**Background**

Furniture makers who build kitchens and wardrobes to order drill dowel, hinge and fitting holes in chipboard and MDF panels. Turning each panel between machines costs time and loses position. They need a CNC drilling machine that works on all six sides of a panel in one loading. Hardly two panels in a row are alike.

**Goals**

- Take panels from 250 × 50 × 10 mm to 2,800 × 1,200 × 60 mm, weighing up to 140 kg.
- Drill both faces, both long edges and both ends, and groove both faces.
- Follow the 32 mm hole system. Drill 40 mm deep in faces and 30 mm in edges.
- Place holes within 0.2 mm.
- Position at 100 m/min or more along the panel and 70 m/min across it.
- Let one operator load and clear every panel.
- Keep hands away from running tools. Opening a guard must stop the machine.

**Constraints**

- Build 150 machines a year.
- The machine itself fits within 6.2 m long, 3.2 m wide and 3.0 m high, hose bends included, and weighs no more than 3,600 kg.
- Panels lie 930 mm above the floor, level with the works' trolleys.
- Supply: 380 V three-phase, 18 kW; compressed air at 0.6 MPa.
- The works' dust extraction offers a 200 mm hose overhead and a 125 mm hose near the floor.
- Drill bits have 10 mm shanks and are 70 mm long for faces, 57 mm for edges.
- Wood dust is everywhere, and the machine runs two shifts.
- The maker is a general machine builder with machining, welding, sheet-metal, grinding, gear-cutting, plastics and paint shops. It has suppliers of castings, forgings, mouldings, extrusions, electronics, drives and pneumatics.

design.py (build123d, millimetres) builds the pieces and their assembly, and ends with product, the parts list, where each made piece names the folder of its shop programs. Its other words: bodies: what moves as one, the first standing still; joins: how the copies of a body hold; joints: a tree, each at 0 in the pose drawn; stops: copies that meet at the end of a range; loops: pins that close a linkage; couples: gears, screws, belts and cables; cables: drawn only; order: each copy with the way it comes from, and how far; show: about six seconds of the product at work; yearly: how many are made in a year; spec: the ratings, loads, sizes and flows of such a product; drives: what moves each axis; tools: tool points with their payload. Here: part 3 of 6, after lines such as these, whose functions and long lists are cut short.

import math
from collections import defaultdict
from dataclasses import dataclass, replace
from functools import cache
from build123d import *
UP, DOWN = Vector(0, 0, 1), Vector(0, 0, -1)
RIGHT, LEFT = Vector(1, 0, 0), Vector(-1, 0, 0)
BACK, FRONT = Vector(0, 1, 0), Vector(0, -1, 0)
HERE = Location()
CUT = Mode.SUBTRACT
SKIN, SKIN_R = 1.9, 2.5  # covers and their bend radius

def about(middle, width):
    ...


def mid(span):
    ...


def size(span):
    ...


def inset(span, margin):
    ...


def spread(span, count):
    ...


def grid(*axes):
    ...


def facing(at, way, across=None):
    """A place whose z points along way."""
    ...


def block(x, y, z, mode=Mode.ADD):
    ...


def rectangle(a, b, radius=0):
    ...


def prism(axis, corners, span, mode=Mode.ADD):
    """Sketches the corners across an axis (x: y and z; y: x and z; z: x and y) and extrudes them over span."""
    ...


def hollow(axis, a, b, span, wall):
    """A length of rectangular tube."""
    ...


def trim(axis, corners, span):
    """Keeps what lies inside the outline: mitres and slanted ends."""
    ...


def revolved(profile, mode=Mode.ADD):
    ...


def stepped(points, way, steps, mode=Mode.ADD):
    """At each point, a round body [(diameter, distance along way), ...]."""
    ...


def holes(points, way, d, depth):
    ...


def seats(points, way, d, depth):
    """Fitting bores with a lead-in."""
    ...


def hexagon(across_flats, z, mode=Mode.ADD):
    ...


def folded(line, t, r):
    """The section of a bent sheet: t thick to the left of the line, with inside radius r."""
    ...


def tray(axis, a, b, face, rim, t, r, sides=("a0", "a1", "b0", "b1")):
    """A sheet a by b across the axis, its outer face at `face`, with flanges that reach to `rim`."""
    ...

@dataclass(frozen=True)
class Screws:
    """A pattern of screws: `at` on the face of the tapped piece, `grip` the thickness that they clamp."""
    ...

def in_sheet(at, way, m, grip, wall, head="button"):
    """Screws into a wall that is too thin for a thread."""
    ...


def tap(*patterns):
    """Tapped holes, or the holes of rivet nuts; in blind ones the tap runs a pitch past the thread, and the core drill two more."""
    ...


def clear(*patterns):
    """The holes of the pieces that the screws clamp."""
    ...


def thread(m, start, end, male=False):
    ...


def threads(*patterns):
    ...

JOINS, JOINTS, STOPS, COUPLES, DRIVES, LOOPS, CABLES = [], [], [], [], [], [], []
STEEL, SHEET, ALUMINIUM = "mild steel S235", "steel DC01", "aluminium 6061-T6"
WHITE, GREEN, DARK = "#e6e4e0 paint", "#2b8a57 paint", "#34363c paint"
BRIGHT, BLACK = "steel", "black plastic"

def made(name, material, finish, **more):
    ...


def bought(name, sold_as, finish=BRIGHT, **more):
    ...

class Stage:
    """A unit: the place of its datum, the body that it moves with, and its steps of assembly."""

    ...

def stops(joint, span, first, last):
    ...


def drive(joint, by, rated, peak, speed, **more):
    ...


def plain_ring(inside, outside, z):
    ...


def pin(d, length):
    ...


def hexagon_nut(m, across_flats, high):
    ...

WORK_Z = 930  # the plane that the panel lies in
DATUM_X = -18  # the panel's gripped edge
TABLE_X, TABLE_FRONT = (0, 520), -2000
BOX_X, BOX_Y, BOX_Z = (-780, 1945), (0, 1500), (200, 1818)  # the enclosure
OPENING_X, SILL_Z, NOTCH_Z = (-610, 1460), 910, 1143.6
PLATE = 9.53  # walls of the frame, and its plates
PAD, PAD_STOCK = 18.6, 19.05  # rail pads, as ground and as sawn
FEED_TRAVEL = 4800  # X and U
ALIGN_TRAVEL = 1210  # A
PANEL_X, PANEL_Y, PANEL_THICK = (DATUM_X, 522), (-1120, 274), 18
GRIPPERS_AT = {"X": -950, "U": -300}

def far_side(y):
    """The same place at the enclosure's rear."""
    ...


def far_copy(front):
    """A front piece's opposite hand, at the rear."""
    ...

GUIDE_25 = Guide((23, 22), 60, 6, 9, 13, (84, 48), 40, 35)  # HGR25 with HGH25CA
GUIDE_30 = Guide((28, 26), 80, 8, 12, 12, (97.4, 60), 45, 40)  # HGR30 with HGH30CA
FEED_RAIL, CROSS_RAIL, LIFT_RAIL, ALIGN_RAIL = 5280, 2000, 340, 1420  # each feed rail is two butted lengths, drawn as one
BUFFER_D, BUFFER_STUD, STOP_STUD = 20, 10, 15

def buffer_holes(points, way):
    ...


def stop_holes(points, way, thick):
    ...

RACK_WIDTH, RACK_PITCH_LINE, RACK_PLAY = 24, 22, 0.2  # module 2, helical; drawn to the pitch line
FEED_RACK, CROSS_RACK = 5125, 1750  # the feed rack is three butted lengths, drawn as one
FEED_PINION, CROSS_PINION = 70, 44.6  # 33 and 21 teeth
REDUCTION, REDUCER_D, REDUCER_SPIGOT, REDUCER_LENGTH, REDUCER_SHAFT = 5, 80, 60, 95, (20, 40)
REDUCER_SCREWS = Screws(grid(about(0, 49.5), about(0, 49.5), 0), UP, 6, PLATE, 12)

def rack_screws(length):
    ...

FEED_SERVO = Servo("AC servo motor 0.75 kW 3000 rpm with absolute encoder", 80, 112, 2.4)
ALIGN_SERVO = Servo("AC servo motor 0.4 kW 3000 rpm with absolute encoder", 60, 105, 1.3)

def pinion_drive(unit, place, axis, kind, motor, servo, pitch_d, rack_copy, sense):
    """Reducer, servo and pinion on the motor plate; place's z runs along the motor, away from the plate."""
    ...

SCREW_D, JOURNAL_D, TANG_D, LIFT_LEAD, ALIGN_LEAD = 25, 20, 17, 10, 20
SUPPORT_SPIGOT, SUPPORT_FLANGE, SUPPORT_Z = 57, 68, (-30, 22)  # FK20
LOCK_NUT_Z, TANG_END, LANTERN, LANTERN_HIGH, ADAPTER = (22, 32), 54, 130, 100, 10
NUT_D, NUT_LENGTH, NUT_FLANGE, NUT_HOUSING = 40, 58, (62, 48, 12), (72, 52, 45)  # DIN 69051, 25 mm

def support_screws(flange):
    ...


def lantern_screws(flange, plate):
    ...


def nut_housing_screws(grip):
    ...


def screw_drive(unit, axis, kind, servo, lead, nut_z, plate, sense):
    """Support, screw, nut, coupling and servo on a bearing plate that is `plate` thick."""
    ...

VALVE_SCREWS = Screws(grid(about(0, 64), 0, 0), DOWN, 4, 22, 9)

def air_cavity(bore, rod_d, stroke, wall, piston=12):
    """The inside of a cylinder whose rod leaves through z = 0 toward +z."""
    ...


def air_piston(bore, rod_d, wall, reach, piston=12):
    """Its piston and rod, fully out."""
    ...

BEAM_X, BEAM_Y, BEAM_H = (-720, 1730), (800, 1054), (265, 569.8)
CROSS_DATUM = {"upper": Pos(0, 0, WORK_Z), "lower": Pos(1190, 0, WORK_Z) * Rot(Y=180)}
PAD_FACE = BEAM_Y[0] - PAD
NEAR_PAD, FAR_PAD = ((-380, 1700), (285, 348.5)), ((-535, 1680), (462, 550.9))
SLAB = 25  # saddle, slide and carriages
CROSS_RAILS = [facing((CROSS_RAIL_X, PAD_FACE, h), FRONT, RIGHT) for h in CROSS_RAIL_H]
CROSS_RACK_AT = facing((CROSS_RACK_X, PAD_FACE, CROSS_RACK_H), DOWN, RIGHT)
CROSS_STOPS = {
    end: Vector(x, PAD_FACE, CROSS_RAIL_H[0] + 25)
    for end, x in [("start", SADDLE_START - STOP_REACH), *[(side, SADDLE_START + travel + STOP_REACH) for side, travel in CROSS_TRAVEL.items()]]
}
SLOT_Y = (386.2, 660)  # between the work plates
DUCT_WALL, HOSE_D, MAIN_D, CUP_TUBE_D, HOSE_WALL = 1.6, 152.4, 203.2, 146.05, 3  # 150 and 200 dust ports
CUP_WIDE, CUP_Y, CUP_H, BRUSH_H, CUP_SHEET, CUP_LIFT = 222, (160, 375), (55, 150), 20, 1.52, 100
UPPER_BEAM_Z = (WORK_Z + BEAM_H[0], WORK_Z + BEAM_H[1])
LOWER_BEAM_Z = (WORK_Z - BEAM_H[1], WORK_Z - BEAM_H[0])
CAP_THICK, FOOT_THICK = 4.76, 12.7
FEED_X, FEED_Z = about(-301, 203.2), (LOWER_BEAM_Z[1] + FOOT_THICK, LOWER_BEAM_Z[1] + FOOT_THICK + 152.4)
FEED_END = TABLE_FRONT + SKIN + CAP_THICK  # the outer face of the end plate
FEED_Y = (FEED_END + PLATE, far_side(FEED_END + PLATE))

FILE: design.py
FEED_PAD_Z, FEED_RAIL_X, FEED_RUNNER_Y = FEED_Z[1] + PAD, (-316, -236), (-60, 60)
RACK_BAR_X, RACK_BAR_HIGH, FEED_RACK_Z = (-366, -346.95), 57.15, 882
FEED_RAILS = [facing((x, mid(BOX_Y) - FEED_RAIL / 2, FEED_PAD_Z), UP, BACK) for x in FEED_RAIL_X]
FEED_RACK_AT = facing((RACK_BAR_X[0], mid(BOX_Y) - FEED_RACK / 2, FEED_RACK_Z), UP, BACK)
CARRIAGE_X, CARRIAGE_HALF, GRIPPER_SPACING = (-343, -28), 110, 240
CARRIAGE_Z = (FEED_PAD_Z + GUIDE_25.height, FEED_PAD_Z + GUIDE_25.height + SLAB)
FEED_LIMITS = about(mid(BOX_Y), FEED_TRAVEL + GRIPPER_SPACING)
FEED_STOPS = grid(FEED_RAIL_X[1] - 22.5, about(mid(BOX_Y), size(FEED_LIMITS) + size(FEED_RUNNER_Y) + GUIDE_25.runner[0] + BUFFER_D), FEED_PAD_Z)
STAND_Y, PEDESTAL_PAD_Y = 2756, -1750
BEAM_FOOT, BEAM_FOOT_Y = (300, 139.7), (mid(BEAM_Y), STAND_Y)
BEAM_FOOT_SCREWS = Screws(grid(about(0, 256), about(0, 80), 0), DOWN, 8, FOOT_THICK, PLATE, through=True)
BEAM_PAD_SCREWS = Screws(grid(about(0, 120), about(0, 70), 0), UP, 10, PLATE, FOOT_THICK - 1, through=True)
CAP_SCREWS = Screws([Vector(-365, 0, 800), Vector(-240, 0, 745)], BACK, 5, CAP_THICK, PLATE, "flat", through=True)
PANEL_ON_BEAM = Screws([Vector(-383, 0, 736), Vector(-182, 0, 845)], BACK, 8, SKIN + CAP_THICK, PLATE, "button", through=True)
TRAY_X, TRAY_Y, TRAY_Z = (-560, FEED_X[0]), (600, 1990), 700
TRAYS = [HERE, Pos(Y=size(TRAY_Y) + 1)]  # two lengths, end to end
TRAY_SCREWS = Screws(grid(FEED_X[0], spread(inset(TRAY_Y, 60), 3), 765), RIGHT, 6, SKIN, PLATE, "button", through=True)

FEED_RUNNERS = [facing((x, y, FEED_PAD_Z), UP, BACK) for x in FEED_RAIL_X for y in FEED_RUNNER_Y]
FEED_MOTOR_AT = facing((RACK_BAR_X[0] - REDUCER_SHAFT[1], 0, FEED_RACK_Z + RACK_PITCH_LINE + RACK_PLAY + FEED_PINION / 2), LEFT, UP)
BRIDGE_X, BRIDGE_SECTION, BRIDGE_Y = (FEED_MOTOR_AT.position.X + PLATE, -258), (25.4, 50.8), (-60, 60)
MOTOR_PLATE, PADDLE, PADDLE_Z = (92, 160), 4.76, (870, 900)
CHAIN_D, FEED_CHAIN_X, FEED_CHAIN_Z = 48, {"X": -528, "U": -466}, (TRAY_Z + 28, TRAY_Z + 156)
CLAMP_X, GUIDE_ROD_Y, JAW_TIP, JAW_OPENING, JAW_THICK, GRIP_PAD = -92, (-66, 66), -2, (5, 65), 19, 2
CLAMP_BODY, CLAMP_WALL, GUIDE_ROD, BUSHING = (64, 104), 18, (20, 140), (30, 50)
JAW_Z = WORK_Z + PANEL_THICK + GRIP_PAD  # the upper jaw's underside, shut on the panel
CLAMP_REACH = WORK_Z + JAW_OPENING[1] + GRIP_PAD - CARRIAGE_Z[0]
CLAMP = "compact air cylinder 50 x 60"

CARRIAGE_SCREWS = GUIDE_25.runner_screws(SLAB).placed(*FEED_RUNNERS)
BRIDGE_SCREWS = Screws(grid([-316, -276], 0, CARRIAGE_Z[1]), DOWN, 8, BRIDGE_SECTION[1], 16)
FEED_PLATE_SCREWS = Screws(grid(BRIDGE_X[0], 0, about(CARRIAGE_Z[1] + BRIDGE_SECTION[1] / 2, 26)), RIGHT, 8, PLATE, 17)
BRIDGES = [Pos(Y=y) for y in BRIDGE_Y]
CLAMP_SCREWS = Screws(grid(about(0, 50), about(0, 50), 0), DOWN, 6, SLAB, 14, "sunk")
CLAMP_AT = Pos(CLAMP_X, 0, CARRIAGE_Z[0])
LOWER_JAW_SCREWS = Screws(grid(-44, [-56, 0, 56], CARRIAGE_Z[1]), DOWN, 8, WORK_Z - CARRIAGE_Z[1], 14, "sunk")
JAW_SCREWS = [Screws([Vector()], DOWN, 10, JAW_THICK, 18, "sunk"), Screws([Vector()], DOWN, 8, JAW_THICK, 16, "sunk")]
ROD_SCREW, GUIDE_SCREWS = JAW_SCREWS[0].placed(Pos(CLAMP_X, 0, JAW_Z)), JAW_SCREWS[1].placed(*[Pos(CLAMP_X, y, JAW_Z) for y in GUIDE_ROD_Y])
GRIPPER_VALVE_AT, GRIPPER_BUFFER = Pos(-175, 0, CARRIAGE_Z[1]) * Rot(Z=90), Vector(-175, CARRIAGE_HALF, mid(CARRIAGE_Z))


@made("Gripper beam", STEEL, WHITE)
def make_gripper_beam():
    with BuildPart() as part:
        hollow("y", FEED_X, FEED_Z, FEED_Y, PLATE)
        tap(TRAY_SCREWS.placed(*TRAYS))
    return part.part


@made("Feed pad", STEEL, WHITE)
def make_feed_pad():
    with BuildPart() as part:
        block(about(mid(FEED_X), 165.1), inset(FEED_Y, 45), (FEED_Z[1], FEED_PAD_Z))
        tap(GUIDE_25.rail_screws(FEED_RAIL).placed(*FEED_RAILS), stop_holes(FEED_STOPS, DOWN, PAD))
    return part.part


@made("Rack bar", STEEL, WHITE)
def make_rack_bar():
    with BuildPart() as part:
        block(RACK_BAR_X, about(mid(BOX_Y), FEED_RACK), (FEED_PAD_Z, FEED_PAD_Z + RACK_BAR_HIGH))
        tap(rack_screws(FEED_RACK).placed(FEED_RACK_AT))
    return part.part


@made("Beam end plate", STEEL, WHITE)
def make_beam_end_plate():
    with BuildPart() as part:
        prism(
            "y",
            [
                (FEED_X[0], FEED_Z[0], 8), (-165, FEED_Z[0], 8), (-165, 862, 8), (-203, 862, 8), (-203, FEED_Z[1] + 10, 6),
                (FEED_X[0], FEED_Z[1] + 10, 8)
            ],
            (0, PLATE)
        )
        holes([Vector(mid(FEED_X), 0, mid(FEED_Z))], BACK, 40, PLATE)
        tap(CAP_SCREWS, PANEL_ON_BEAM)
    return part.part


@made("Beam foot", STEEL, WHITE)
def make_beam_foot():
    with BuildPart() as part:
        block(about(0, BEAM_FOOT[0]), about(0, BEAM_FOOT[1]), (0, FOOT_THICK))
        clear(BEAM_FOOT_SCREWS)
    return part.part


@made("Beam pad", STEEL, WHITE)
def make_beam_pad():
    with BuildPart() as part:
        block(about(0, 180), about(0, BEAM_FOOT[1]), (0, FOOT_THICK))
        tap(replace(BEAM_PAD_SCREWS, thread=FOOT_THICK))
    return part.part


@made("Chain tray", SHEET, WHITE)
def make_chain_tray():
    with BuildPart() as part:
        prism("y", folded([(TRAY_X[0], TRAY_Z + 45), (TRAY_X[0], TRAY_Z), (TRAY_X[1], TRAY_Z), (TRAY_X[1], TRAY_Z + 85)], SKIN, SKIN_R), TRAY_Y)
        clear(TRAY_SCREWS)
    return part.part


@made("Gripper carriage", ALUMINIUM, "anodised aluminium")
def make_gripper_carriage():
    with BuildPart() as part:
        prism("z", rectangle(CARRIAGE_X, about(0, 2 * CARRIAGE_HALF), 6), CARRIAGE_Z)
        holes([Vector(CLAMP_X, 0, CARRIAGE_Z[1])], DOWN, 22, SLAB)
        seats(grid(CLAMP_X, GUIDE_ROD_Y, CARRIAGE_Z[1]), DOWN, BUSHING[0] - 0.04, SLAB)
        clear(CARRIAGE_SCREWS, CLAMP_SCREWS.placed(CLAMP_AT))
        tap(BRIDGE_SCREWS.placed(*BRIDGES), LOWER_JAW_SCREWS, VALVE_SCREWS.placed(GRIPPER_VALVE_AT), buffer_holes([GRIPPER_BUFFER], FRONT))
    return part.part


@made("Motor bridge", ALUMINIUM, "anodised aluminium")
def make_motor_bridge():
    with BuildPart() as part:
        block(BRIDGE_X, about(0, BRIDGE_SECTION[0]), (CARRIAGE_Z[1], CARRIAGE_Z[1] + BRIDGE_SECTION[1]))
        clear(BRIDGE_SCREWS)
        tap(FEED_PLATE_SCREWS)
    return part.part


@made("Feed motor plate", STEEL, "zinc steel")
def make_feed_motor_plate():
    """Its slots let the pinion be set into mesh."""
    with BuildPart() as part:
        prism("z", rectangle(about(0, MOTOR_PLATE[0]), about(0, MOTOR_PLATE[1]), 6), (-PLATE, 0))
        holes([Vector()], DOWN, REDUCER_SPIGOT + 0.3, PLATE)
        clear(REDUCER_SCREWS)
        with BuildSketch():
            with Locations(*[(p.X, p.Y) for p in FEED_PLATE_SCREWS.placed(*BRIDGES).placed(FEED_MOTOR_AT.inverse()).at]):
                SlotOverall(13, 9.6)
        extrude(amount=-PLATE, mode=CUT)
    return part.part


def chain_paddle(axis):
    """It reaches over the pedestal's wall and tows the gripper's drag chain."""
    (tip, heel), low = about(FEED_CHAIN_X[axis], CHAIN_D + 6), FEED_CHAIN_Z[1] - CHAIN_D / 2 - 3
    root, neck, top = BRIDGE_X[0], BRIDGE_X[0] - 22, FEED_MOTOR_AT.position.Z + 20
    with BuildPart() as part:
        corners = [
            (root, top), (neck, top, 5), (neck, PADDLE_Z[1], 10), (tip, PADDLE_Z[1], 5), (tip, low, 5), (heel, low, 5), (heel, PADDLE_Z[0], 10),
            (root, PADDLE_Z[0], 5)
        ]
        prism("y", corners, (MOTOR_PLATE[1] / 2, MOTOR_PLATE[1] / 2 + PADDLE))
    return part.part


@made("X chain paddle", STEEL, "zinc steel")
def make_x_chain_paddle():
    return chain_paddle("X")


@made("U chain paddle", STEEL, "zinc steel")
def make_u_chain_paddle():
    return chain_paddle("U")


@made("Lower jaw", "steel C45", "chrome")
def make_lower_jaw():
    """Its two lugs are the panel's datum."""
    with BuildPart() as part:
        prism("z", rectangle((-58, JAW_TIP), about(0, 200), 3), (CARRIAGE_Z[1], WORK_Z))
        for side in (-1, 1):
            prism("z", rectangle((-58, DATUM_X), sorted((side * 74, side * 100)), 3), (WORK_Z, WORK_Z + 12))
        clear(LOWER_JAW_SCREWS)
    return part.part


@made("Upper jaw", "steel C45", "chrome")
def make_upper_jaw():
    half = [(-114, 84, 6), (-68, 84, 6), (-68, 68, 9), (JAW_TIP, 68, 6)]
    with BuildPart() as part:
        prism("z", half + [(x, -y, r) for x, y, r in half[::-1]], (JAW_Z, JAW_Z + JAW_THICK))
        clear(ROD_SCREW, GUIDE_SCREWS)
    return part.part


@made("Grip pad", "rubber NBR", "black rubber")
def make_grip_pad():
    with BuildPart() as part:
        prism("z", rectangle((-32, JAW_TIP - 1), about(0, 126), 3), (JAW_Z - GRIP_PAD, JAW_Z))
    return part.part


@bought("Clamp cylinder", CLAMP, "anodised aluminium", grams=720, threads=threads(CLAMP_SCREWS))
def make_clamp_cylinder():
    with BuildPart() as part:
        prism("z", rectangle(about(0, CLAMP_BODY[0]), about(0, CLAMP_BODY[0]), 5), (-CLAMP_BODY[1], 0))
        air_cavity(50, 20, size(JAW_OPENING), CLAMP_WALL)
        tap(CLAMP_SCREWS)
    return part.part


@bought("Clamp piston", CLAMP, threads=threads(JAW_SCREWS[0].placed(Pos(Z=CLAMP_REACH))))
def make_clamp_piston():
    with BuildPart() as part:
        air_piston(50, 20, CLAMP_WALL, CLAMP_REACH)
        tap(JAW_SCREWS[0].placed(Pos(Z=CLAMP_REACH)))
    return part.part


@bought("Guide shaft", "hardened linear shaft 20 x 140, one end tapped M8", threads=threads(JAW_SCREWS[1]))
def make_guide_shaft():
    d, length = GUIDE_ROD
    with BuildPart() as part:
        stepped([Vector()], DOWN, [(d, 0), (d, length - 1), (d - 2, length)])
        tap(JAW_SCREWS[1])
    return part.part


@bought("Guide bush", "graphite-plugged bronze bush 20 x 30 x 50", "brass", grams=150)
def make_guide_bush():
    return plain_ring(GUIDE_ROD[0] + 0.04, BUSHING[0], (-BUSHING[1], 0))


def fit_gripper(machine, axis, rack_copy):
    at, jaw = GRIPPERS_AT[axis], f"{axis} jaw"
    place = Stage(f"{axis} gripper place", Pos(Y=at), axis)
    place.steps = machine.steps
    runners = place.put("Runner block 25", FEED_RUNNERS, BACK, far_side(FEED_RAILS[0].position.Y) - at + 110)
    unit = Stage(f"{axis} gripper", place.datum, axis)
    carriage = unit.put("Gripper carriage")
    unit.put("Guide bush", grid(CLAMP_X, GUIDE_ROD_Y, CARRIAGE_Z[1]), UP, 55, press=carriage)
    shut = PANEL_THICK - JAW_OPENING[1]
    cylinder, piston = unit.unit([("Clamp cylinder", axis), ("Clamp piston", jaw, Pos(Z=shut))], CLAMP_AT, DOWN, 70)
    unit.screw(CLAMP_SCREWS.placed(CLAMP_AT))
    unit.put("Lower jaw", travel=20)
    unit.screw(LOWER_JAW_SCREWS)
    unit.put("Guide shaft", grid(CLAMP_X, GUIDE_ROD_Y, JAW_Z), UP, 100, jaw)
    jaw_set = Stage(jaw + " set", place.datum, jaw)
    jaw_set.put("Grip pad", HERE, DOWN, 5, glue=jaw_set.put("Upper jaw"))
    unit.group(jaw_set, UP, 20)
    unit.screw(ROD_SCREW, GUIDE_SCREWS, body=jaw)
    unit.put("Solenoid valve", GRIPPER_VALVE_AT, UP, 20)
    unit.screw(VALVE_SCREWS.placed(GRIPPER_VALVE_AT))
    bumper = unit.put("Buffer", facing(GRIPPER_BUFFER, BACK), BACK, 15) if axis == "X" else None
    place.group(unit, UP, 120)
    place.screw(CARRIAGE_SCREWS)
    place.put("Motor bridge", BRIDGES, UP, 20)
    place.screw(BRIDGE_SCREWS.placed(*BRIDGES))
    motor_set = Stage(f"{axis} drive", place.datum, axis)
    motor_set.put(f"{axis} chain paddle", HERE, BACK, 20, weld=motor_set.put("Feed motor plate", FEED_MOTOR_AT))
    pinion_drive(motor_set, FEED_MOTOR_AT, axis, "Feed", "Feed servo", FEED_SERVO, FEED_PINION, rack_copy, 1)
    place.group(motor_set, UP, 90)
    place.screw(FEED_PLATE_SCREWS.placed(*BRIDGES))
    span = (JAW_OPENING[0] - PANEL_THICK, JAW_OPENING[1] - PANEL_THICK)
    place.joint(jaw, "slide", axis, (CLAMP_X, 0, CARRIAGE_Z[0]), UP, span)
    stops(jaw, span, [cylinder, piston], [cylinder, piston])
    drive(jaw, [cylinder, piston], 780, 780, 200)  # 990 N on the piston, less the friction of the bushes
    return runners, carriage, bumper


def fit_gripper_beam(machine):
    weldment = Stage("gripper beam")
    beam = weldment.put("Gripper beam")
    weldment.put("Rack bar", travel=20, weld=weldment.put("Feed pad", travel=20, weld=beam))
    weldment.put("Beam foot", grid(mid(FEED_X), BEAM_FOOT_Y, LOWER_BEAM_Z[1]), DOWN, 20, weld=beam)
    weldment.put("Beam pad", Pos(mid(FEED_X), PEDESTAL_PAD_Y, LOWER_BEAM_Z[1]), DOWN, 20, weld=beam)
    weldment.put("Beam end plate", Pos(Y=FEED_END), FRONT, 20, weld=beam)
    weldment.put("Beam end plate", Pos(Y=FEED_Y[1]), BACK, 20, weld=beam)
    machine.group(weldment, UP, 15, [BACK * size(FEED_Y)])
    machine.screw(BEAM_FOOT_SCREWS.placed(*[Pos(mid(FEED_X), y, LOWER_BEAM_Z[1]) for y in BEAM_FOOT_Y]), then=[BACK * 650])
    machine.screw(BEAM_PAD_SCREWS.placed(Pos(mid(FEED_X), PEDESTAL_PAD_Y, LOWER_BEAM_Z[1])))
    machine.put("Chain tray", TRAYS, LEFT, 30)
    machine.screw(TRAY_SCREWS.placed(*TRAYS))
    rack_copy = machine.put("Feed rack", FEED_RACK_AT, LEFT, 30)
    machine.screw(rack_screws(FEED_RACK).placed(FEED_RACK_AT))
    machine.put("Feed rail", FEED_RAILS, UP, 70)
    machine.screw(GUIDE_25.rail_screws(FEED_RAIL).placed(*FEED_RAILS))
    (front_runners, _, bumper), (rear_runners, carriage, _) = (fit_gripper(machine, axis, rack_copy) for axis in GRIPPERS_AT)
    ends = machine.put("Stop pin", FEED_STOPS, UP, 20)
    spans = {
        axis: (FEED_LIMITS[0] + k * GRIPPER_SPACING - at, FEED_LIMITS[0] + k * GRIPPER_SPACING + FEED_TRAVEL - at)
        for k, (axis, at) in enumerate(GRIPPERS_AT.items())
    }
    for axis, other, end in (("X", "U", 1), ("U", "X", 0)):  # they share their rails: each runs with the other out of its way
        machine.joint(axis, "slide", "frame", (mid(FEED_RAIL_X), GRIPPERS_AT[axis], FEED_PAD_Z), BACK, spans[axis], after={other: spans[other][end]})
    stops("X", spans["X"], [front_runners[2], ends[0]], [bumper, carriage])
    stops("U", spans["U"], [bumper, carriage], [rear_runners[3], ends[1]])


# ======== Side aligner, hung under the upper beam; its x is measured from where the rollers touch

ALIGN_START, ALIGN_PAD_X, ALIGN_WIDE, ALIGN_RAIL_X = DATUM_X + 30, (-105, 1420), 190.5, -50
ALIGN_PAD_Z, ALIGN_Y = UPPER_BEAM_Z[0] - PAD, mid(BEAM_Y)
ALIGN_RAIL_Y, ALIGN_CARRIAGE_X, ALIGN_RUNNER_X = about(ALIGN_Y, 140), (-60, 155), (-15, 85)
ALIGN_CARRIAGE_Z = (ALIGN_PAD_Z - GUIDE_25.height - 20, ALIGN_PAD_Z - GUIDE_25.height)
ALIGN_SCREW_Z, HANGER_THICK, HANGER_EAR = ALIGN_CARRIAGE_Z[0] - NUT_HOUSING[1] / 2, 25, 20
ALIGN_DATUM, ALIGN_END = facing((-92, ALIGN_Y, ALIGN_SCREW_Z), LEFT, BACK), facing((1392, ALIGN_Y, ALIGN_SCREW_Z), LEFT, BACK)
ALIGN_NUT_X, ALIGN_SIDE, ALIGN_SILL, ALIGN_BAR, ALIGN_BAR_Y = 12.5, 15, 22, 38.1, {"front": (70, 288), "rear": (680, 1045)}
BOW_X, BOW_WALL, BOW_GREY = 320, 3, "#b9bab6 paint"  # the bow passes the tool slot beyond the drill block's reach
TRACK_ROLLER, TRACK_ROLLER_Y = (47, 24), (110, 230, 720, 940)
ALIGN_BAR_X, ALIGN_BAR_Z = about(TRACK_ROLLER[0] / 2 + 0.05, ALIGN_BAR), (WORK_Z + 28, WORK_Z + 28 + ALIGN_BAR)
ALIGN_SIDE_Y = (ALIGN_Y - ALIGN_WIDE / 2 - ALIGN_SIDE, ALIGN_Y + ALIGN_WIDE / 2)
ALIGN_RAILS = [facing((ALIGN_RAIL_X, y, ALIGN_PAD_Z), DOWN, RIGHT) for y in ALIGN_RAIL_Y]
ALIGN_RUNNERS = [facing((x, y, ALIGN_PAD_Z), DOWN, RIGHT) for x in ALIGN_RUNNER_X for y in ALIGN_RAIL_Y]
ALIGN_STOPS = grid([ALIGN_START + ALIGN_RUNNER_X[0] - 52, ALIGN_START + ALIGN_TRAVEL + ALIGN_RUNNER_X[1] + 52], ALIGN_RAIL_Y[0] + 22.5, ALIGN_PAD_Z)
HANGER_TOP = ALIGN_SCREW_Z - ALIGN_PAD_Z  # in a screw drive's frame, where y points down
HANGER_SCREWS = Screws(grid(about(0, 160), HANGER_TOP, -HANGER_THICK / 2), FRONT, 8, HANGER_EAR, 11)
ALIGN_CARRIAGE_SCREWS = GUIDE_25.runner_screws(size(ALIGN_CARRIAGE_Z)).placed(*ALIGN_RUNNERS)
ALIGN_NUT_SCREWS = nut_housing_screws(size(ALIGN_CARRIAGE_Z)).placed(facing((ALIGN_NUT_X, ALIGN_Y, ALIGN_SCREW_Z), LEFT, BACK))
ALIGN_BAR_SCREWS = Screws(grid(about(mid(ALIGN_BAR_X), 18), ALIGN_SIDE / 2, ALIGN_BAR_Z[1]), DOWN, 8, ALIGN_SILL, 14)
TRACK_STUDS = Screws(grid(mid(ALIGN_BAR_X), TRACK_ROLLER_Y, ALIGN_BAR_Z[0]), UP, 12, 0, 22)
TRACK = "stud-type track roller 47 x 24, M12, polyurethane tyre"


def align_side_screws(end):
    return Screws(grid([85, 120, 145], ALIGN_Y + (end - 0.5) * ALIGN_WIDE, mid(ALIGN_CARRIAGE_Z)), (BACK, FRONT)[end], 8, ALIGN_SIDE, 16)


@made("Aligner pad", STEEL, WHITE)
def make_aligner_pad():
    with BuildPart() as part:
        block(ALIGN_PAD_X, about(ALIGN_Y, ALIGN_WIDE), (ALIGN_PAD_Z, UPPER_BEAM_Z[0]))
        tap(GUIDE_25.rail_screws(ALIGN_RAIL).placed(*ALIGN_RAILS), stop_holes(ALIGN_STOPS, UP, PAD), HANGER_SCREWS.placed(ALIGN_DATUM, ALIGN_END))
    return part.part


@made("Screw hanger", ALUMINIUM, "anodised aluminium")
def make_screw_hanger():
    half = [(LANTERN / 2, LANTERN / 2, 6), (LANTERN / 2, HANGER_TOP + HANGER_EAR, 7), (92, HANGER_TOP + HANGER_EAR, 3), (92, HANGER_TOP)]
    with BuildPart() as part:
        prism("z", half + [(-c[0], *c[1:]) for c in half[::-1]], (-HANGER_THICK, 0))
        seats([Vector()], DOWN, SUPPORT_SPIGOT + 0.03, HANGER_THICK)
        tap(support_screws(0), lantern_screws(0, HANGER_THICK))
        clear(HANGER_SCREWS)
    return part.part


@made("Aligner carriage", ALUMINIUM, "anodised aluminium")
def make_aligner_carriage():
    with BuildPart() as part:
        prism("z", rectangle(ALIGN_CARRIAGE_X, about(ALIGN_Y, ALIGN_WIDE), 4), ALIGN_CARRIAGE_Z)
        clear(ALIGN_CARRIAGE_SCREWS, ALIGN_NUT_SCREWS)
        tap(align_side_screws(0), align_side_screws(1))
    return part.part


@made("Aligner side", ALUMINIUM, "anodised aluminium")
def make_aligner_side():
    low, high = ALIGN_BAR_Z[1], ALIGN_CARRIAGE_Z[1]
    with BuildPart() as part:
        prism(
            "y",
            [(0, low, 3), (200, low, 6), (200, high - 40, 10), (160, high, 10), (50, high, 6), (50, low + ALIGN_SILL, 8), (0, low + ALIGN_SILL, 3)],
            (0, ALIGN_SIDE)
        )
        prism("y", rectangle((85, 165), (low + 25, high - 45), 12), (0, ALIGN_SIDE), CUT)
        clear(align_side_screws(0).placed(Pos(Y=-ALIGN_SIDE_Y[0])), ALIGN_BAR_SCREWS)
    return part.part

def roller_bar(end, *patterns):
    y = ALIGN_BAR_Y[end]
    with BuildPart() as part:
        block(ALIGN_BAR_X, y, ALIGN_BAR_Z)
        tap(replace(TRACK_STUDS, at=[p for p in TRACK_STUDS.at if y[0] < p.Y < y[1]]), *patterns)
    return part.part


@made("Aligner bar", STEEL, BOW_GREY)
def make_aligner_bar():
    return roller_bar("rear", ALIGN_BAR_SCREWS.placed(*[Pos(Y=y) for y in ALIGN_SIDE_Y]))


@made("Aligner front bar", STEEL, BOW_GREY)
def make_aligner_front_bar():
    return roller_bar("front")


BOW_Y = (ALIGN_BAR_Y["front"][1] - ALIGN_BAR, ALIGN_BAR_Y["rear"][0] + ALIGN_BAR)


@made("Bow arm", STEEL, BOW_GREY)
def make_bow_arm():
    with BuildPart() as part:
        hollow("x", (0, ALIGN_BAR), ALIGN_BAR_Z, (ALIGN_BAR_X[1], BOW_X), BOW_WALL)
    return part.part


@made("Bow link", STEEL, BOW_GREY)
def make_bow_link():
    with BuildPart() as part:
        hollow("y", (BOW_X, BOW_X + ALIGN_BAR), ALIGN_BAR_Z, BOW_Y, BOW_WALL)
    return part.part


@bought("Roller stud", TRACK, threads=[thread(12, (0, 0, 0), (0, 0, 20), True)])
def make_roller_stud():
    with BuildPart() as part:
        stepped([Vector()], UP, [(20, -26), (20, -2), (26, -1.9), (26, 0), (12, 0), (12, 20)])
        hexagon(8, (-26, -20), CUT)
    return part.part


@bought("Aligner roller", TRACK, "#c9a23a plastic", grams=150)
def make_aligner_roller():
    return plain_ring(20.06, TRACK_ROLLER[0], (-2 - TRACK_ROLLER[1], -2))


def fit_aligner(machine):
    at = PANEL_X[1]
    carriage = Stage("aligner", Pos(X=at), "A")
    carriage.steps = machine.steps
    machine.put("Aligner rail", ALIGN_RAILS, DOWN, 30)
    machine.screw(GUIDE_25.rail_screws(ALIGN_RAIL).placed(*ALIGN_RAILS))
    runners = carriage.put("Runner block 25", ALIGN_RUNNERS, LEFT, at + 190)
    ends = [machine.put("Stop pin", facing(p, DOWN), DOWN, 40) for p in ALIGN_STOPS]
    screw_set = Stage("aligner drive", ALIGN_DATUM)
    screw_set.put("Screw hanger")
    screw = screw_drive(screw_set, "A", "Aligner", ALIGN_SERVO, ALIGN_LEAD, ALIGN_DATUM.position.X - at - ALIGN_NUT_X, HANGER_THICK, 1)
    screw_set.put("Aligner carriage", ALIGN_DATUM.inverse() * carriage.datum, FRONT, 20, "A")
    screw_set.screw(ALIGN_NUT_SCREWS.placed(ALIGN_DATUM.inverse() * carriage.datum), body="A")
    end_set = Stage("aligner end", ALIGN_END)
    end_set.put("Screw hanger")
    _, end_ring = end_set.unit([("End support", None), ("End support ring", "A screw")], travel=15)
    end_set.screw(support_screws(11))
    JOINS.append([end_ring, screw, "press"])
    screw_set.group(end_set, DOWN, 50)
    machine.group(screw_set, DOWN, 60, [FRONT * 400])
    machine.screw(HANGER_SCREWS.placed(ALIGN_DATUM, ALIGN_END), then=[DOWN * 140])
    carriage.screw(ALIGN_CARRIAGE_SCREWS, then=[DOWN * 70])
    bar = Stage("aligner bar", carriage.datum, "A")
    link = bar.put("Bow link")
    for y, piece in ((BOW_Y[0], "Aligner front bar"), (BOW_Y[1] - ALIGN_BAR, "Aligner bar")):
        bar.put(piece, HERE, LEFT, 20, weld=bar.put("Bow arm", Pos(Y=y), LEFT, 20, weld=link))
    for n, stud in enumerate(TRACK_STUDS.at, 1):
        bar.unit([("Roller stud", "A"), ("Aligner roller", f"aligner roller {n}")], Pos(stud), DOWN, 25)
        bar.joint(f"aligner roller {n}", "hinge", "A", stud, UP)
    for end, way in enumerate((FRONT, BACK)):
        carriage.put("Aligner side", Pos(Y=ALIGN_SIDE_Y[end]), way, 20)
        carriage.screw(align_side_screws(end))
    carriage.group(bar, FRONT, 1100)
    carriage.screw(ALIGN_BAR_SCREWS.placed(*[Pos(Y=y) for y in ALIGN_SIDE_Y]), then=[LEFT * 160])
    span = (ALIGN_START - at, ALIGN_START + ALIGN_TRAVEL - at)
    carriage.joint("A", "slide", "frame", (mid(ALIGN_RUNNER_X), ALIGN_Y, ALIGN_PAD_Z), RIGHT, span, after={"drill cup": CUP_LIFT})
    stops("A", span, [runners[0], ends[0]], [runners[2], ends[1]])


# ======== Base and portal: one weldment

BASE_Y, BASE_Z, BASE_WIDE = inset(BOX_Y, 12), (20, 197.8), 101.6
BASE_FRONT_Y = (BASE_Y[0], BASE_Y[0] + BASE_WIDE)
LEG_X = [BEAM_X[0] + BASE_WIDE / 2, mid(FEED_X), BEAM_X[1] - BASE_WIDE / 2]
RIGHT_COLUMN_X, END_CAP, LIGHT_WALL = (BEAM_X[1] - 304.8, BEAM_X[1]), 6.35, 6.35
POST, POST_WALL = 50.8, 3  # the light tube of the sill posts and the cage
POST_Y = (SKIN, SKIN + POST)
SILL_POST_X, SILL_POST_TOP, SILL_SCREW_PITCH, SILL_SCREW_Z = (548, 1434), 880, 24, (225, 635, 855)
BRACKET_X, BRACKET, BRACKET_Z, SOLE_THICK = (-325, 1335), (177.8, 76.2), (41.4, 150), 25.4
BRACKET_Y = (BASE_Y[0] - BRACKET[1] / 2, BASE_Y[1] + BRACKET[1] / 2)
WORK_X, WORK_THICK, WORK_STOCK, WORK_WIDE = (TABLE_X[0], 1420), 12.5, 12.7, 330.2
WORK_Y = {"front": (SLOT_Y[0] - WORK_WIDE, SLOT_Y[0]), "rear": (SLOT_Y[1], SLOT_Y[1] + WORK_WIDE)}
WORK_MIDDLE = Vector(mid(TABLE_X), mid(SLOT_Y), 0)
OUTFEED = Pos(WORK_MIDDLE) * Rot(Z=180) * Pos(-WORK_MIDDLE)  # the rear table is the front one turned round
BEARER_WIDE, BEARER_Z, BEARER_POST_X = 101.6, (WORK_Z - WORK_THICK - 76.2, WORK_Z - WORK_THICK), (150, 1250)
BEARER_POST_WALL = 4.76
BEARER_Y = {"front": (WORK_Y["front"][0], WORK_Y["front"][0] + BEARER_WIDE), "rear": (WORK_Y["rear"][1] - BEARER_WIDE, WORK_Y["rear"][1])}
CAGE_POST_X = {"left": BOX_X[0] + SKIN, "bay": OPENING_X[1] + SKIN, "right": BOX_X[1] - SKIN - POST}  # their left faces
CAGE_FOOT_SCREWS = Screws(grid([120, 170], 45, BASE_Z[1]), DOWN, 8, PLATE, PLATE, through=True)
DUCT_X, DUCT_HIGH, DUCT_WALL_THICK = about(-100, 152.4), 63.5, 3
DUCT_SCREWS = Screws(grid(about(mid(DUCT_X), 110), 85, BASE_Z[1]), DOWN, 6, DUCT_WALL_THICK, PLATE, "button", through=True)
CHIP_X, CHIP_Y, CHIP_Z, CHIP_PORT, CHIP_PORT_Z = (-600, 1700), (230, 600), (BASE_Z[1], 285), 127, 280
CHIP_SCREWS = Screws(grid(0, inset(CHIP_Y, 60), BASE_Z[1]), DOWN, 6, SKIN, PLATE, "button", through=True)
TROUGH_X, TROUGH_Y, TROUGH_TOP = (-300, 780), (840, 990), 1653
TROUGH_SCREWS = Screws(grid(spread(inset(TROUGH_X, 40), 3), mid(TROUGH_Y), UPPER_BEAM_Z[1]), DOWN, 6, SKIN, PLATE, "button", through=True)
TABLE_JOINT_SCREWS = Screws(grid(about(mid(TABLE_X), 360), WORK_Y["front"][0], 888), BACK, 6, PLATE, LIGHT_WALL, through=True)
STOPPER_AT, STOPPER_PIN, STOPPER_STROKE, STOPPER_WALL = Vector(28, PANEL_Y[1] + 8, BEARER_Z[1]), 16, 20, 14  # a panel 50 wide meets it
STOPPER_SCREWS = Screws(grid(about(0, 34), about(0, 34), 0), DOWN, 5, WORK_THICK, 10, "flat")
SENSOR_AT, SENSOR_THREAD = Vector(20, 235, WORK_Z - 1), {"d": 12, "pitch": 1}
RATING_PLATE, RATING_ON_BEAM = (160, 74, 1.21), Vector(935, BEAM_Y[0], 1326)
STOPPER_VALVE_AT = facing((260, BEARER_Y["front"][1], mid(BEARER_Z) - 10), BACK)
BASE_STUD_AT = Pos(20, 85, BASE_Z[1])
FOOT_PAD, FOOT_STUD, STOPPER = (80, 12), 110, "compact air cylinder 32 x 20 with stop pin"


def work_plate_screws(end):
    return Screws(
        grid(spread(inset(WORK_X, 60), 6), about(mid(BEARER_Y[end]), 56), BEARER_Z[1]), DOWN, 6, WORK_THICK, LIGHT_WALL, "flat", through=True
    )


def sill_screws(x, z):
    return in_sheet(grid(x, POST_Y[0], z), BACK, 5, SKIN, POST_WALL)


SILL_POST_NUTS = sill_screws(about(0, SILL_SCREW_PITCH), SILL_SCREW_Z)


def cage_foot_screws():
    return CAGE_FOOT_SCREWS.placed(Pos(X=CAGE_POST_X["left"]), Pos(X=CAGE_POST_X["bay"]))


def base_member(*patterns):
    with BuildPart() as part:
        hollow("x", BASE_FRONT_Y, BASE_Z, BEAM_X, PLATE)
        (left, right), (outer, inner) = BEAM_X, BASE_FRONT_Y
        trim("z", [(left, outer), (right, outer), (right - BASE_WIDE, inner), (left + BASE_WIDE, inner)], BASE_Z)
        tap(*patterns)
    return part.part


@made("Base front", STEEL, DARK)
def make_base_front():
    return base_member(cage_foot_screws(), DUCT_SCREWS)


@made("Base rear", STEEL, DARK)
def make_base_rear():
    return far_copy(base_member(cage_foot_screws()))


@made("Base side", STEEL, DARK)
def make_base_side():
    outer, inner = about(0, BASE_WIDE)
    with BuildPart() as part:
        hollow("y", (outer, inner), BASE_Z, about(0, size(BASE_Y)), PLATE)
        half = size(BASE_Y) / 2
        trim("z", [(outer, -half), (inner, BASE_WIDE - half), (inner, half - BASE_WIDE), (outer, half)], BASE_Z)
    return part.part


@made("Base cross member", STEEL, DARK)
def make_base_cross_member():
    with BuildPart() as part:
        hollow("y", about(0, BASE_WIDE), BASE_Z, inset(BASE_Y, BASE_WIDE), PLATE)
        tap(CHIP_SCREWS)
    return part.part


def upright(a, b, z, wall):
    with BuildPart() as part:
        hollow("z", a, b, z, wall)
    return part.part


@made("Portal leg", STEEL, WHITE)
def make_portal_leg():
    return upright(about(0, BASE_WIDE), BEAM_Y, (BASE_Z[1], LOWER_BEAM_Z[0]), PLATE)


@made("Left column", STEEL, WHITE)
def make_left_column():
    return upright(about(LEG_X[0], BASE_WIDE), BEAM_Y, (LOWER_BEAM_Z[1], UPPER_BEAM_Z[0]), PLATE)


@made("Right column", STEEL, WHITE)
def make_right_column():
    return upright(RIGHT_COLUMN_X, BEAM_Y, (LOWER_BEAM_Z[1], UPPER_BEAM_Z[0]), PLATE)


@made("Lower beam", STEEL, WHITE)
def make_lower_beam():
    with BuildPart() as part:
        hollow("x", BEAM_Y, LOWER_BEAM_Z, BEAM_X, PLATE)
        tap(BEAM_FOOT_SCREWS.placed(Pos(mid(FEED_X), BEAM_FOOT_Y[0], LOWER_BEAM_Z[1])))
    return part.part


@made("Upper beam", STEEL, WHITE)
def make_upper_beam():
    with BuildPart() as part:
        hollow("x", BEAM_Y, UPPER_BEAM_Z, BEAM_X, PLATE)
        tap(TROUGH_SCREWS)
    return part.part


@made("Beam cap", STEEL, WHITE)
def make_beam_cap():
    with BuildPart() as part:
        prism("x", rectangle(inset(BEAM_Y, 5), about(0, size(BEAM_H) - 10), 10), (0, END_CAP))
        holes([Vector(0, mid(BEAM_Y), 0)], RIGHT, 20, END_CAP)  # vents the beam
    return part.part


def cross_pad(pad, *patterns):
    with BuildPart() as part:
        block(pad[0], (PAD_FACE, BEAM_Y[0]), pad[1])
        tap(*patterns)
    return part.part


@made("Near pad", STEEL, WHITE)
def make_near_pad():
    return cross_pad(NEAR_PAD, GUIDE_30.rail_screws(CROSS_RAIL).placed(CROSS_RAILS[0]), stop_holes(list(CROSS_STOPS.values()), BACK, PAD))


@made("Far pad", STEEL, WHITE)
def make_far_pad():
    return cross_pad(FAR_PAD, GUIDE_30.rail_screws(CROSS_RAIL).placed(CROSS_RAILS[1]), rack_screws(CROSS_RACK).placed(CROSS_RACK_AT))


@made("Foot bracket", STEEL, WHITE)
def make_foot_bracket():
    with BuildPart() as part:
        hollow("z", about(0, BRACKET[0]), about(0, BRACKET[1]), BRACKET_Z, LIGHT_WALL)
        holes([Vector(0, -BRACKET[1] / 2, 58)], BACK, 22, LIGHT_WALL)
    return part.part


@made("Foot sole", STEEL, WHITE)
def make_foot_sole():
    with BuildPart() as part:
        block(about(0, BRACKET[0]), about(0, BRACKET[1]), (BRACKET_Z[0] - SOLE_THICK, BRACKET_Z[0]))
        holes([Vector(0, 0, BRACKET_Z[0])], DOWN, 20, SOLE_THICK)
    return part.part


@bought(
    "Levelling foot", f"levelling foot 80, M20 x {FOOT_STUD - FOOT_PAD[1]}", "zinc steel",
    threads=[thread(20, (0, 0, FOOT_PAD[1]), (0, 0, FOOT_STUD), True)]
)
def make_levelling_foot():
    d, high = FOOT_PAD
    with BuildPart() as part:
        stepped([Vector()], UP, [(d, 0), (d, high / 2), (40, high), (20, high), (20, FOOT_STUD - 1), (18, FOOT_STUD)])
        hexagon(10, (FOOT_STUD - 8, FOOT_STUD), CUT)
    return part.part


@bought("Nut M20", "ISO4035 M20")
def make_nut_m20():
    return hexagon_nut(20, 30, 10)


@made("Sill post", STEEL, WHITE)
def make_sill_post():
    with BuildPart() as part:
        hollow("z", about(0, POST), POST_Y, (BASE_Z[1], SILL_POST_TOP), POST_WALL)
        tap(SILL_POST_NUTS)
    return part.part


def bearer(end, *patterns):
    with BuildPart() as part:
        hollow("x", BEARER_Y[end], BEARER_Z, WORK_X, LIGHT_WALL)
        tap(work_plate_screws(end), *patterns)
    return part.part


@made("Front bearer", STEEL, WHITE)
def make_front_bearer():
    return bearer("front", TABLE_JOINT_SCREWS, replace(VALVE_SCREWS, thread=LIGHT_WALL, through=True).placed(STOPPER_VALVE_AT))


@made("Rear bearer", STEEL, WHITE)
def make_rear_bearer():
    return bearer("rear", TABLE_JOINT_SCREWS.placed(OUTFEED))


@made("Front bearer post", STEEL, WHITE)
def make_front_bearer_post():
    return upright(about(0, BEARER_WIDE), about(BASE_FRONT_Y[1] - 30, POST), (BASE_Z[1], BEARER_Z[0]), BEARER_POST_WALL)


@made("Rear bearer post", STEEL, WHITE)
def make_rear_bearer_post():
    return upright(about(0, BEARER_WIDE), about(mid(BEARER_Y["rear"]), POST), (LOWER_BEAM_Z[1], BEARER_Z[0]), BEARER_POST_WALL)


@made("Front work plate", STEEL, "chrome")
def make_front_work_plate():
    with BuildPart() as part:
        block(WORK_X, WORK_Y["front"], (BEARER_Z[1], WORK_Z))
        clear(work_plate_screws("front"), STOPPER_SCREWS.placed(Pos(STOPPER_AT)))
        holes([STOPPER_AT], UP, STOPPER_PIN + 1, WORK_THICK)
        holes([Vector(SENSOR_AT.X, SENSOR_AT.Y, WORK_Z)], DOWN, SENSOR_THREAD["d"], WORK_THICK)
    return part.part


@made("Rear work plate", STEEL, "chrome")
def make_rear_work_plate():
    with BuildPart() as part:
        block(WORK_X, WORK_Y["rear"], (BEARER_Z[1], WORK_Z))
        clear(work_plate_screws("rear"))
    return part.part


@bought("Stopper cylinder", STOPPER, "anodised aluminium", grams=210, threads=threads(STOPPER_SCREWS))
def make_stopper_cylinder():
    with BuildPart() as part:
        prism("z", rectangle(about(0, 45), about(0, 45), 4), (-54, 0))
        air_cavity(32, STOPPER_PIN, STOPPER_STROKE, STOPPER_WALL)
        tap(STOPPER_SCREWS)
    return part.part


@bought("Stopper pin", STOPPER)
def make_stopper_pin():
    with BuildPart() as part:
        air_piston(32, STOPPER_PIN, STOPPER_WALL, WORK_THICK + STOPPER_STROKE - 2)
    return part.part


@bought(
    "Length sensor", "photoelectric sensor M12x1, 24 V, PNP", "nickel", grams=25,
    threads=[{"male": True, **SENSOR_THREAD, "from": [0, 0, 0], "to": [0, 0, -45]}]
)
def make_length_sensor():
    with BuildPart() as part:
        stepped([Vector()], DOWN, [(12, 0), (12, 45), (10, 45), (10, 58)])
    return part.part


@bought("Sensor nut", "ISO4035 M12x1")
def make_sensor_nut():
    return hexagon_nut(SENSOR_THREAD["d"], 18, 6)


@made("Chip trough", SHEET, WHITE)
def make_chip_trough():
    with BuildPart() as part:
        tray("z", CHIP_X, CHIP_Y, *CHIP_Z, SKIN, SKIN_R, ("a1", "b0", "b1"))
        clear(CHIP_SCREWS.placed(Pos(X=LEG_X[1])))
    return part.part


@made("Trough end", SHEET, WHITE)
def make_trough_end():
    with BuildPart() as part:
        prism("x", rectangle(CHIP_Y, (CHIP_Z[0], CHIP_PORT_Z + 85), 4), (CHIP_X[0] - SKIN, CHIP_X[0]))
        holes([Vector(CHIP_X[0], mid(CHIP_Y), CHIP_PORT_Z)], LEFT, CHIP_PORT - 2 * DUCT_WALL, SKIN)
    return part.part


@made("Chip port", STEEL, WHITE)
def make_chip_port():
    return plain_ring(CHIP_PORT - 2 * DUCT_WALL, CHIP_PORT, (0, 240))


@made("Chain trough", SHEET, GREEN)
def make_chain_trough():
    with BuildPart() as part:
        tray("z", TROUGH_X, TROUGH_Y, UPPER_BEAM_Z[1], TROUGH_TOP, SKIN, SKIN_R, ("b0", "b1"))
        clear(TROUGH_SCREWS)
    return part.part


@made("Rating plate", "aluminium 5052-H32", "#2a2b30 paint")
def make_rating_plate():
    wide, high, thick = RATING_PLATE
    with BuildPart() as part:
        prism("y", rectangle(about(0, wide), about(0, high), 3), (-thick, 0))
    return part.part


def stand_on_feet(stage, spots, nut_z, nut_way):
    """Levelling feet are screwed in from below, and locked."""
    spots = [Vector(p.X, p.Y, 0) for p in spots]
    if nut_way == UP:
        stage.put("Levelling foot", spots, DOWN, FOOT_STUD)
        stage.put("Nut M20", [p + UP * nut_z for p in spots], UP, FOOT_STUD)
        return
    for n, spot in enumerate(spots, 1):
        foot = Stage(f"{stage.name} foot {n}", stage.datum * Pos(spot))
        foot.put("Levelling foot")
        foot.put("Nut M20", Pos(Z=nut_z - 10), UP, 60)
        stage.group(foot, DOWN, 50)


def build_frame(machine):
    """MIG fillet welds, stress-relieved at 600 C; then the pads are trued and tapped in the weldment."""
    frame = Stage("frame weldment")
    front = frame.put("Base front")
    sides = [
        frame.put("Base side", Pos(x, mid(BASE_Y), 0) * Rot(Z=turn), way, 20, weld=front)
        for x, turn, way in ((LEG_X[0], 0, LEFT), (LEG_X[2], 180, RIGHT))
    ]
    cross = frame.put("Base cross member", Pos(X=LEG_X[1]), BACK, 20, weld=front)
    rear = frame.put("Base rear", HERE, BACK, 20, weld=[*sides, cross])
    for y, turn, member, way in zip(BRACKET_Y, (0, 180), (front, rear), (FRONT, BACK)):
        for x in BRACKET_X:
            bracket = frame.put("Foot bracket", Pos(x, y, 0) * Rot(Z=turn), way, 20, weld=member)
            frame.put("Foot sole", Pos(x, y, 0), DOWN, 20, weld=bracket)
        frame.put("Sill post", [Pos(x, mid(BOX_Y), 0) * Rot(Z=turn) * Pos(Y=-mid(BOX_Y)) for x in SILL_POST_X], UP, 20, weld=member)
    legs = [frame.put("Portal leg", Pos(X=x), UP, 20, weld=member) for x, member in zip(LEG_X, (sides[0], cross, sides[1]))]
    lower = frame.put("Lower beam", travel=20, weld=legs)
    for end, under in (("Front", front), ("Rear", lower)):
        frame.put(f"{end} bearer", travel=20, weld=frame.put(f"{end} bearer post", grid(BEARER_POST_X, 0, 0), UP, 20, weld=under))
    columns = [frame.put(name, travel=20, weld=lower) for name in ("Left column", "Right column")]
    upper = frame.put("Upper beam", travel=20, weld=columns)
    for side, beam, z in (("lower", lower, LOWER_BEAM_Z), ("upper", upper, UPPER_BEAM_Z)):
        for pad in ("Near pad", "Far pad"):
            frame.put(pad, CROSS_DATUM[side], FRONT, 20, weld=beam)
        frame.put("Beam cap", Pos(BEAM_X[0] - END_CAP, 0, mid(z)), LEFT, 20, weld=beam)
        frame.put("Beam cap", Pos(BEAM_X[1], 0, mid(z)), RIGHT, 20, weld=beam)
    frame.put("Aligner pad", HERE, DOWN, 20, weld=upper)
    frame.put("Earth stud", BASE_STUD_AT, UP, 20, weld=front)
    machine.group(frame)
    machine.rivet("Sill post", SILL_POST_NUTS)
    stand_on_feet(machine, grid(BRACKET_X, BRACKET_Y, 0), BRACKET_Z[0], UP)
    machine.put("Rating plate", RATING_ON_BEAM, FRONT, 20, glue=upper)
    machine.put("Chain trough", travel=20)
    machine.screw(TROUGH_SCREWS)


def fit_chip_trough(machine):
    trough = Stage("chip trough")
    trough.put(
        "Chip port", facing((CHIP_X[0] - SKIN, mid(CHIP_Y), CHIP_PORT_Z), LEFT), LEFT, 20,
        weld=trough.put("Trough end", HERE, LEFT, 20, weld=trough.put("Chip trough"))
    )
    machine.group(trough, UP, 2, [LEFT * size(BEAM_X)])
    machine.screw(CHIP_SCREWS.placed(Pos(X=LEG_X[1])))


def fit_work_plates(machine):
    machine.put("Solenoid valve", STOPPER_VALVE_AT, BACK, 20)
    machine.screw(VALVE_SCREWS.placed(STOPPER_VALVE_AT))
    plate = Stage("front work plate")
    plate.put("Front work plate")
    cylinder, pin_copy = plate.unit([("Stopper cylinder", None), ("Stopper pin", "stopper")], Pos(STOPPER_AT), DOWN, 40)
    plate.screw(STOPPER_SCREWS.placed(Pos(STOPPER_AT)))
    plate.put("Length sensor", SENSOR_AT, DOWN, 20)
    plate.put("Sensor nut", Vector(SENSOR_AT.X, SENSOR_AT.Y, BEARER_Z[1] - 6), DOWN, 60)
    plate.joint("stopper", "slide", "frame", STOPPER_AT, DOWN, (0, STOPPER_STROKE))
    stops("stopper", (0, STOPPER_STROKE), [cylinder, pin_copy], [cylinder, pin_copy])
    drive("stopper", [cylinder, pin_copy], 360, 360, 200)
    machine.group(plate, UP, 70)
    machine.put("Rear work plate", travel=20)
    machine.screw(work_plate_screws("front"), work_plate_screws("rear"))


# ======== Air table and outfeed table

ROLLER_BAY, TOP_THICK, PAN, PAN_LIP = 60, 12, 2.28, 30
PAN_Y, PAN_Z = (TABLE_FRONT + ROLLER_BAY, WORK_Y["front"][0]), (860, WORK_Z - TOP_THICK)
PAN_INSIDE = rectangle(inset(TABLE_X, PAN + 0.1), (PAN_Z[0] + PAN, PAN_Z[1] - PAN - 0.1), 4)
PAN_MOUTH = rectangle(inset(TABLE_X, PAN_LIP + 0.1), (mid(PAN_Z), PAN_Z[1]))  # between the lips; the tops are laid on it in sealant
TOP_LENGTH, TOP_AT = size(PAN_Y) / 2, [Pos(Y=PAN_Y[0]), Pos(Y=mid(PAN_Y))]
TOP_SCREWS = in_sheet(grid(inset(TABLE_X, 18), spread((50, TOP_LENGTH - 50), 4), PAN_Z[1]), DOWN, 5, TOP_THICK, PAN, "flat")
AIR_VALVES, AIR_VALVE_D = grid(spread(inset(TABLE_X, 70), 5), spread((85, TOP_LENGTH - 85), 6), WORK_Z), 16
ROLLERS, ROLLER_PITCH, ROLLER, ROLLER_BRACKET_WIDE = 5, 94.5, (52, 54), 39
ROLLER_BRACKET_X, ROLLER_BRACKET_Z = spread(about(mid(TABLE_X), ROLLERS * ROLLER_PITCH), ROLLERS + 1), (868, 928)
ROLLER_Y, ROLLER_Z, AXLE, AXLE_BEARING = TABLE_FRONT + 28, WORK_Z - ROLLER[0] / 2, (8, 80), (22, 7)  # 608
ROLLER_SCREW = Screws([Vector(0, PAN_Y[0], 884)], BACK, 6, ROLLER_BAY, PLATE, "sunk", through=True)
STOOL_X, STOOL_LONG, STOOL_THICK, STOOL_Z = (15, 515), 220, 3.42, (LOWER_BEAM_Z[1], PAN_Z[0])
STOOL_Y = (2 * WORK_MIDDLE.Y - STAND_Y, STAND_Y)
STOOL_SCREWS = in_sheet(grid(about(mid(TABLE_X), 380), about(STOOL_Y[0], 140), PAN_Z[0]), DOWN, 8, PAN, STOOL_THICK)
AIR_INLET, AIR_PIPE, AIR_SPIGOT_LONG = Vector(350, -1150, PAN_Z[0]), 76.2, 50


def pan(inlet):
    (left, right), (floor, top) = TABLE_X, PAN_Z
    with BuildPart() as part:
        prism(
            "y", folded([(left + PAN_LIP, top), (left, top), (left, floor), (right, floor), (right, top), (right - PAN_LIP, top)], PAN, SKIN_R), PAN_Y
        )
        tap(TOP_SCREWS.placed(*TOP_AT))
        clear(STOOL_SCREWS)
        if inlet:
            holes([AIR_INLET], UP, AIR_PIPE - 2 * DUCT_WALL, PAN)
    return part.part


@made("Air table pan", SHEET, WHITE)
def make_air_table_pan():
    return pan(inlet=True)


@made("Outfeed pan", SHEET, WHITE)
def make_outfeed_pan():
    return pan(inlet=False)


@made("Pan end", STEEL, WHITE)
def make_pan_end():
    with BuildPart() as part:
        for corners in (PAN_INSIDE, PAN_MOUTH):
            prism("y", corners, (PAN_Y[0], PAN_Y[0] + PLATE))
        tap(ROLLER_SCREW.placed(*[Pos(X=x) for x in ROLLER_BRACKET_X]))
    return part.part


@made("Pan joint plate", STEEL, WHITE)
def make_pan_joint_plate():
    with BuildPart() as part:
        for corners in (PAN_INSIDE, PAN_MOUTH):
            prism("y", corners, (PAN_Y[1] - PLATE, PAN_Y[1]))
        clear(TABLE_JOINT_SCREWS)
    return part.part


@made("Pan rib", STEEL, WHITE)
def make_pan_rib():
    """The air passes round its ends."""
    with BuildPart() as part:
        prism("x", rectangle(inset(PAN_Y, 120), (PAN_Z[0] + PAN, PAN_Z[1])), about(mid(TABLE_X) - 47.5, 4.76))
    return part.part


@made("Air spigot", STEEL, WHITE)
def make_air_spigot():
    return plain_ring(AIR_PIPE - 2 * DUCT_WALL, AIR_PIPE, (-AIR_SPIGOT_LONG, 0))


def table_top(valves):
    with BuildPart() as part:
        block(TABLE_X, (0, TOP_LENGTH), (PAN_Z[1], WORK_Z))
        clear(TOP_SCREWS)
        if valves:
            holes(AIR_VALVES, DOWN, AIR_VALVE_D, TOP_THICK)
    return part.part


@made("Air table top", "phenolic laminate", "#2e2e31 plastic")
def make_air_table_top():
    return table_top(valves=True)


@made("Outfeed top", "phenolic laminate", "#2e2e31 plastic")
def make_outfeed_top():
    return table_top(valves=False)


@bought("Air valve", "air table ball valve 16, knurled", "blackened steel", grams=12)
def make_air_valve():
    with BuildPart() as part:
        stepped([Vector()], DOWN, [(4, 0), (7, 1), (9, 1), (9, 0.2), (AIR_VALVE_D, 0.2), (AIR_VALVE_D, 18), (AIR_VALVE_D - 2, 20)])
    return part.part


@made("Roller bracket", ALUMINIUM, WHITE)
def make_roller_bracket():
    low, high = ROLLER_BRACKET_Z
    with BuildPart() as part:
        prism("x", [(TABLE_FRONT, low, 4), (PAN_Y[0], low), (PAN_Y[0], high), (TABLE_FRONT, high, 14)], about(0, ROLLER_BRACKET_WIDE))
        holes([Vector(-ROLLER_BRACKET_WIDE / 2, ROLLER_Y, ROLLER_Z)], RIGHT, AXLE[0] + 0.02, ROLLER_BRACKET_WIDE)
        clear(ROLLER_SCREW)
    return part.part


ROLLER_BORE, ROLLER_SEAT = 18, AXLE_BEARING[0] - 0.09  # the brackets at either side keep the bearings in


@made("Table roller", "acetal (POM)", BLACK)
def make_table_roller():
    (d, length), deep = ROLLER, AXLE_BEARING[1]
    half = [(ROLLER_BORE, length / 2 - deep), (ROLLER_SEAT, length / 2 - deep), (ROLLER_SEAT, length / 2), (d - 2, length / 2), (d, length / 2 - 1)]
    with BuildPart() as part:
        revolved(half + [(across, -z) for across, z in half[::-1]])
    return part.part


@bought("Roller bearing outer", "BEARING 608")
def make_roller_bearing_outer():
    return plain_ring(12.7, AXLE_BEARING[0], (0, AXLE_BEARING[1]))


@bought("Roller bearing inner", "BEARING 608")
def make_roller_bearing_inner():
    return plain_ring(AXLE[0], 12.5, (0, AXLE_BEARING[1]))


@bought("Roller axle", f"ISO2338 {AXLE[0]}x{AXLE[1]}")
def make_roller_axle():
    return pin(*AXLE)


@made("Table stool", SHEET, WHITE)
def make_table_stool():
    with BuildPart() as part:
        tray("z", STOOL_X, about(STOOL_Y[0], STOOL_LONG), STOOL_Z[1], STOOL_Z[0], STOOL_THICK, 4, ("a0", "a1"))
        tap(STOOL_SCREWS)
    return part.part


def fit_table(machine, name, datum):
    infeed = name == "infeed"
    table, weldment = Stage(name + " table", datum), Stage(name + " pan", datum)
    shell = weldment.put("Air table pan" if infeed else "Outfeed pan")
    weldment.put("Pan rib", travel=20, weld=shell)
    weldment.put("Pan end", HERE, FRONT, 20, weld=shell)
    weldment.put("Pan joint plate", HERE, BACK, 20, weld=shell)
    spigot = weldment.put("Air spigot", AIR_INLET, DOWN, 20, weld=shell) if infeed else None
    weldment.rivet(shell.rpartition("-")[0], TOP_SCREWS.placed(*TOP_AT))
    table.steps = machine.steps
    table.group(weldment, UP, 60)
    table.screw(STOOL_SCREWS)
    table.screw(TABLE_JOINT_SCREWS, then=[FRONT * 700])
    for n, place in enumerate(TOP_AT, 1):
        top = Stage(f"{name} top {n}", datum * place)
        board = top.put("Air table top" if infeed else "Outfeed top")
        if infeed:
            top.put("Air valve", AIR_VALVES, UP, 25, press=board)
        table.group(top, UP, 40)
    table.screw(TOP_SCREWS.placed(*TOP_AT))
    for n, x in enumerate(ROLLER_BRACKET_X):
        if n:
            body, middle = f"{name} roller {n}", facing((x - ROLLER_PITCH / 2, ROLLER_Y, ROLLER_Z), RIGHT)
            roller_set = Stage(body + " set", datum * middle, body)
            roller = roller_set.put("Table roller")
            rings = [
                roller_set.unit(
                    [("Roller bearing outer", body), ("Roller bearing inner", "frame")], facing(way * (ROLLER[1] / 2 - AXLE_BEARING[1]), way), way, 10
                )
                for way in (UP, DOWN)
            ]
            JOINS.extend([outer, roller, "press"] for outer, _ in rings)
            roller_set.put("Roller axle", Pos(Z=-AXLE[1] / 2), UP, AXLE[1], "frame", press=[inner for _, inner in rings])
            roller_set.joint(body, "hinge", "frame", (0, 0, 0), UP)
            table.group(roller_set, RIGHT, 20)
        table.put("Roller bracket", Pos(X=x), RIGHT, 20)
        table.screw(ROLLER_SCREW.placed(Pos(X=x)))
    return spigot


# ======== Pedestal, which is the electrical cabinet, and rear stand

PEDESTAL_X, PEDESTAL_Y, PEDESTAL_Z, WRAPPER = (-417, 523), (TABLE_FRONT, -1480), (70, 866), 2.66
DOOR_RIM = TABLE_FRONT + 25
DECK_Z, FLOOR_Z = (LOWER_BEAM_Z[1] - PLATE, LOWER_BEAM_Z[1]), (PEDESTAL_Z[0] - PLATE, PEDESTAL_Z[0])
PEDESTAL_INSIDE = rectangle(inset(PEDESTAL_X, WRAPPER), (TABLE_FRONT + SKIN + 0.5, PEDESTAL_Y[1] - WRAPPER), 4)
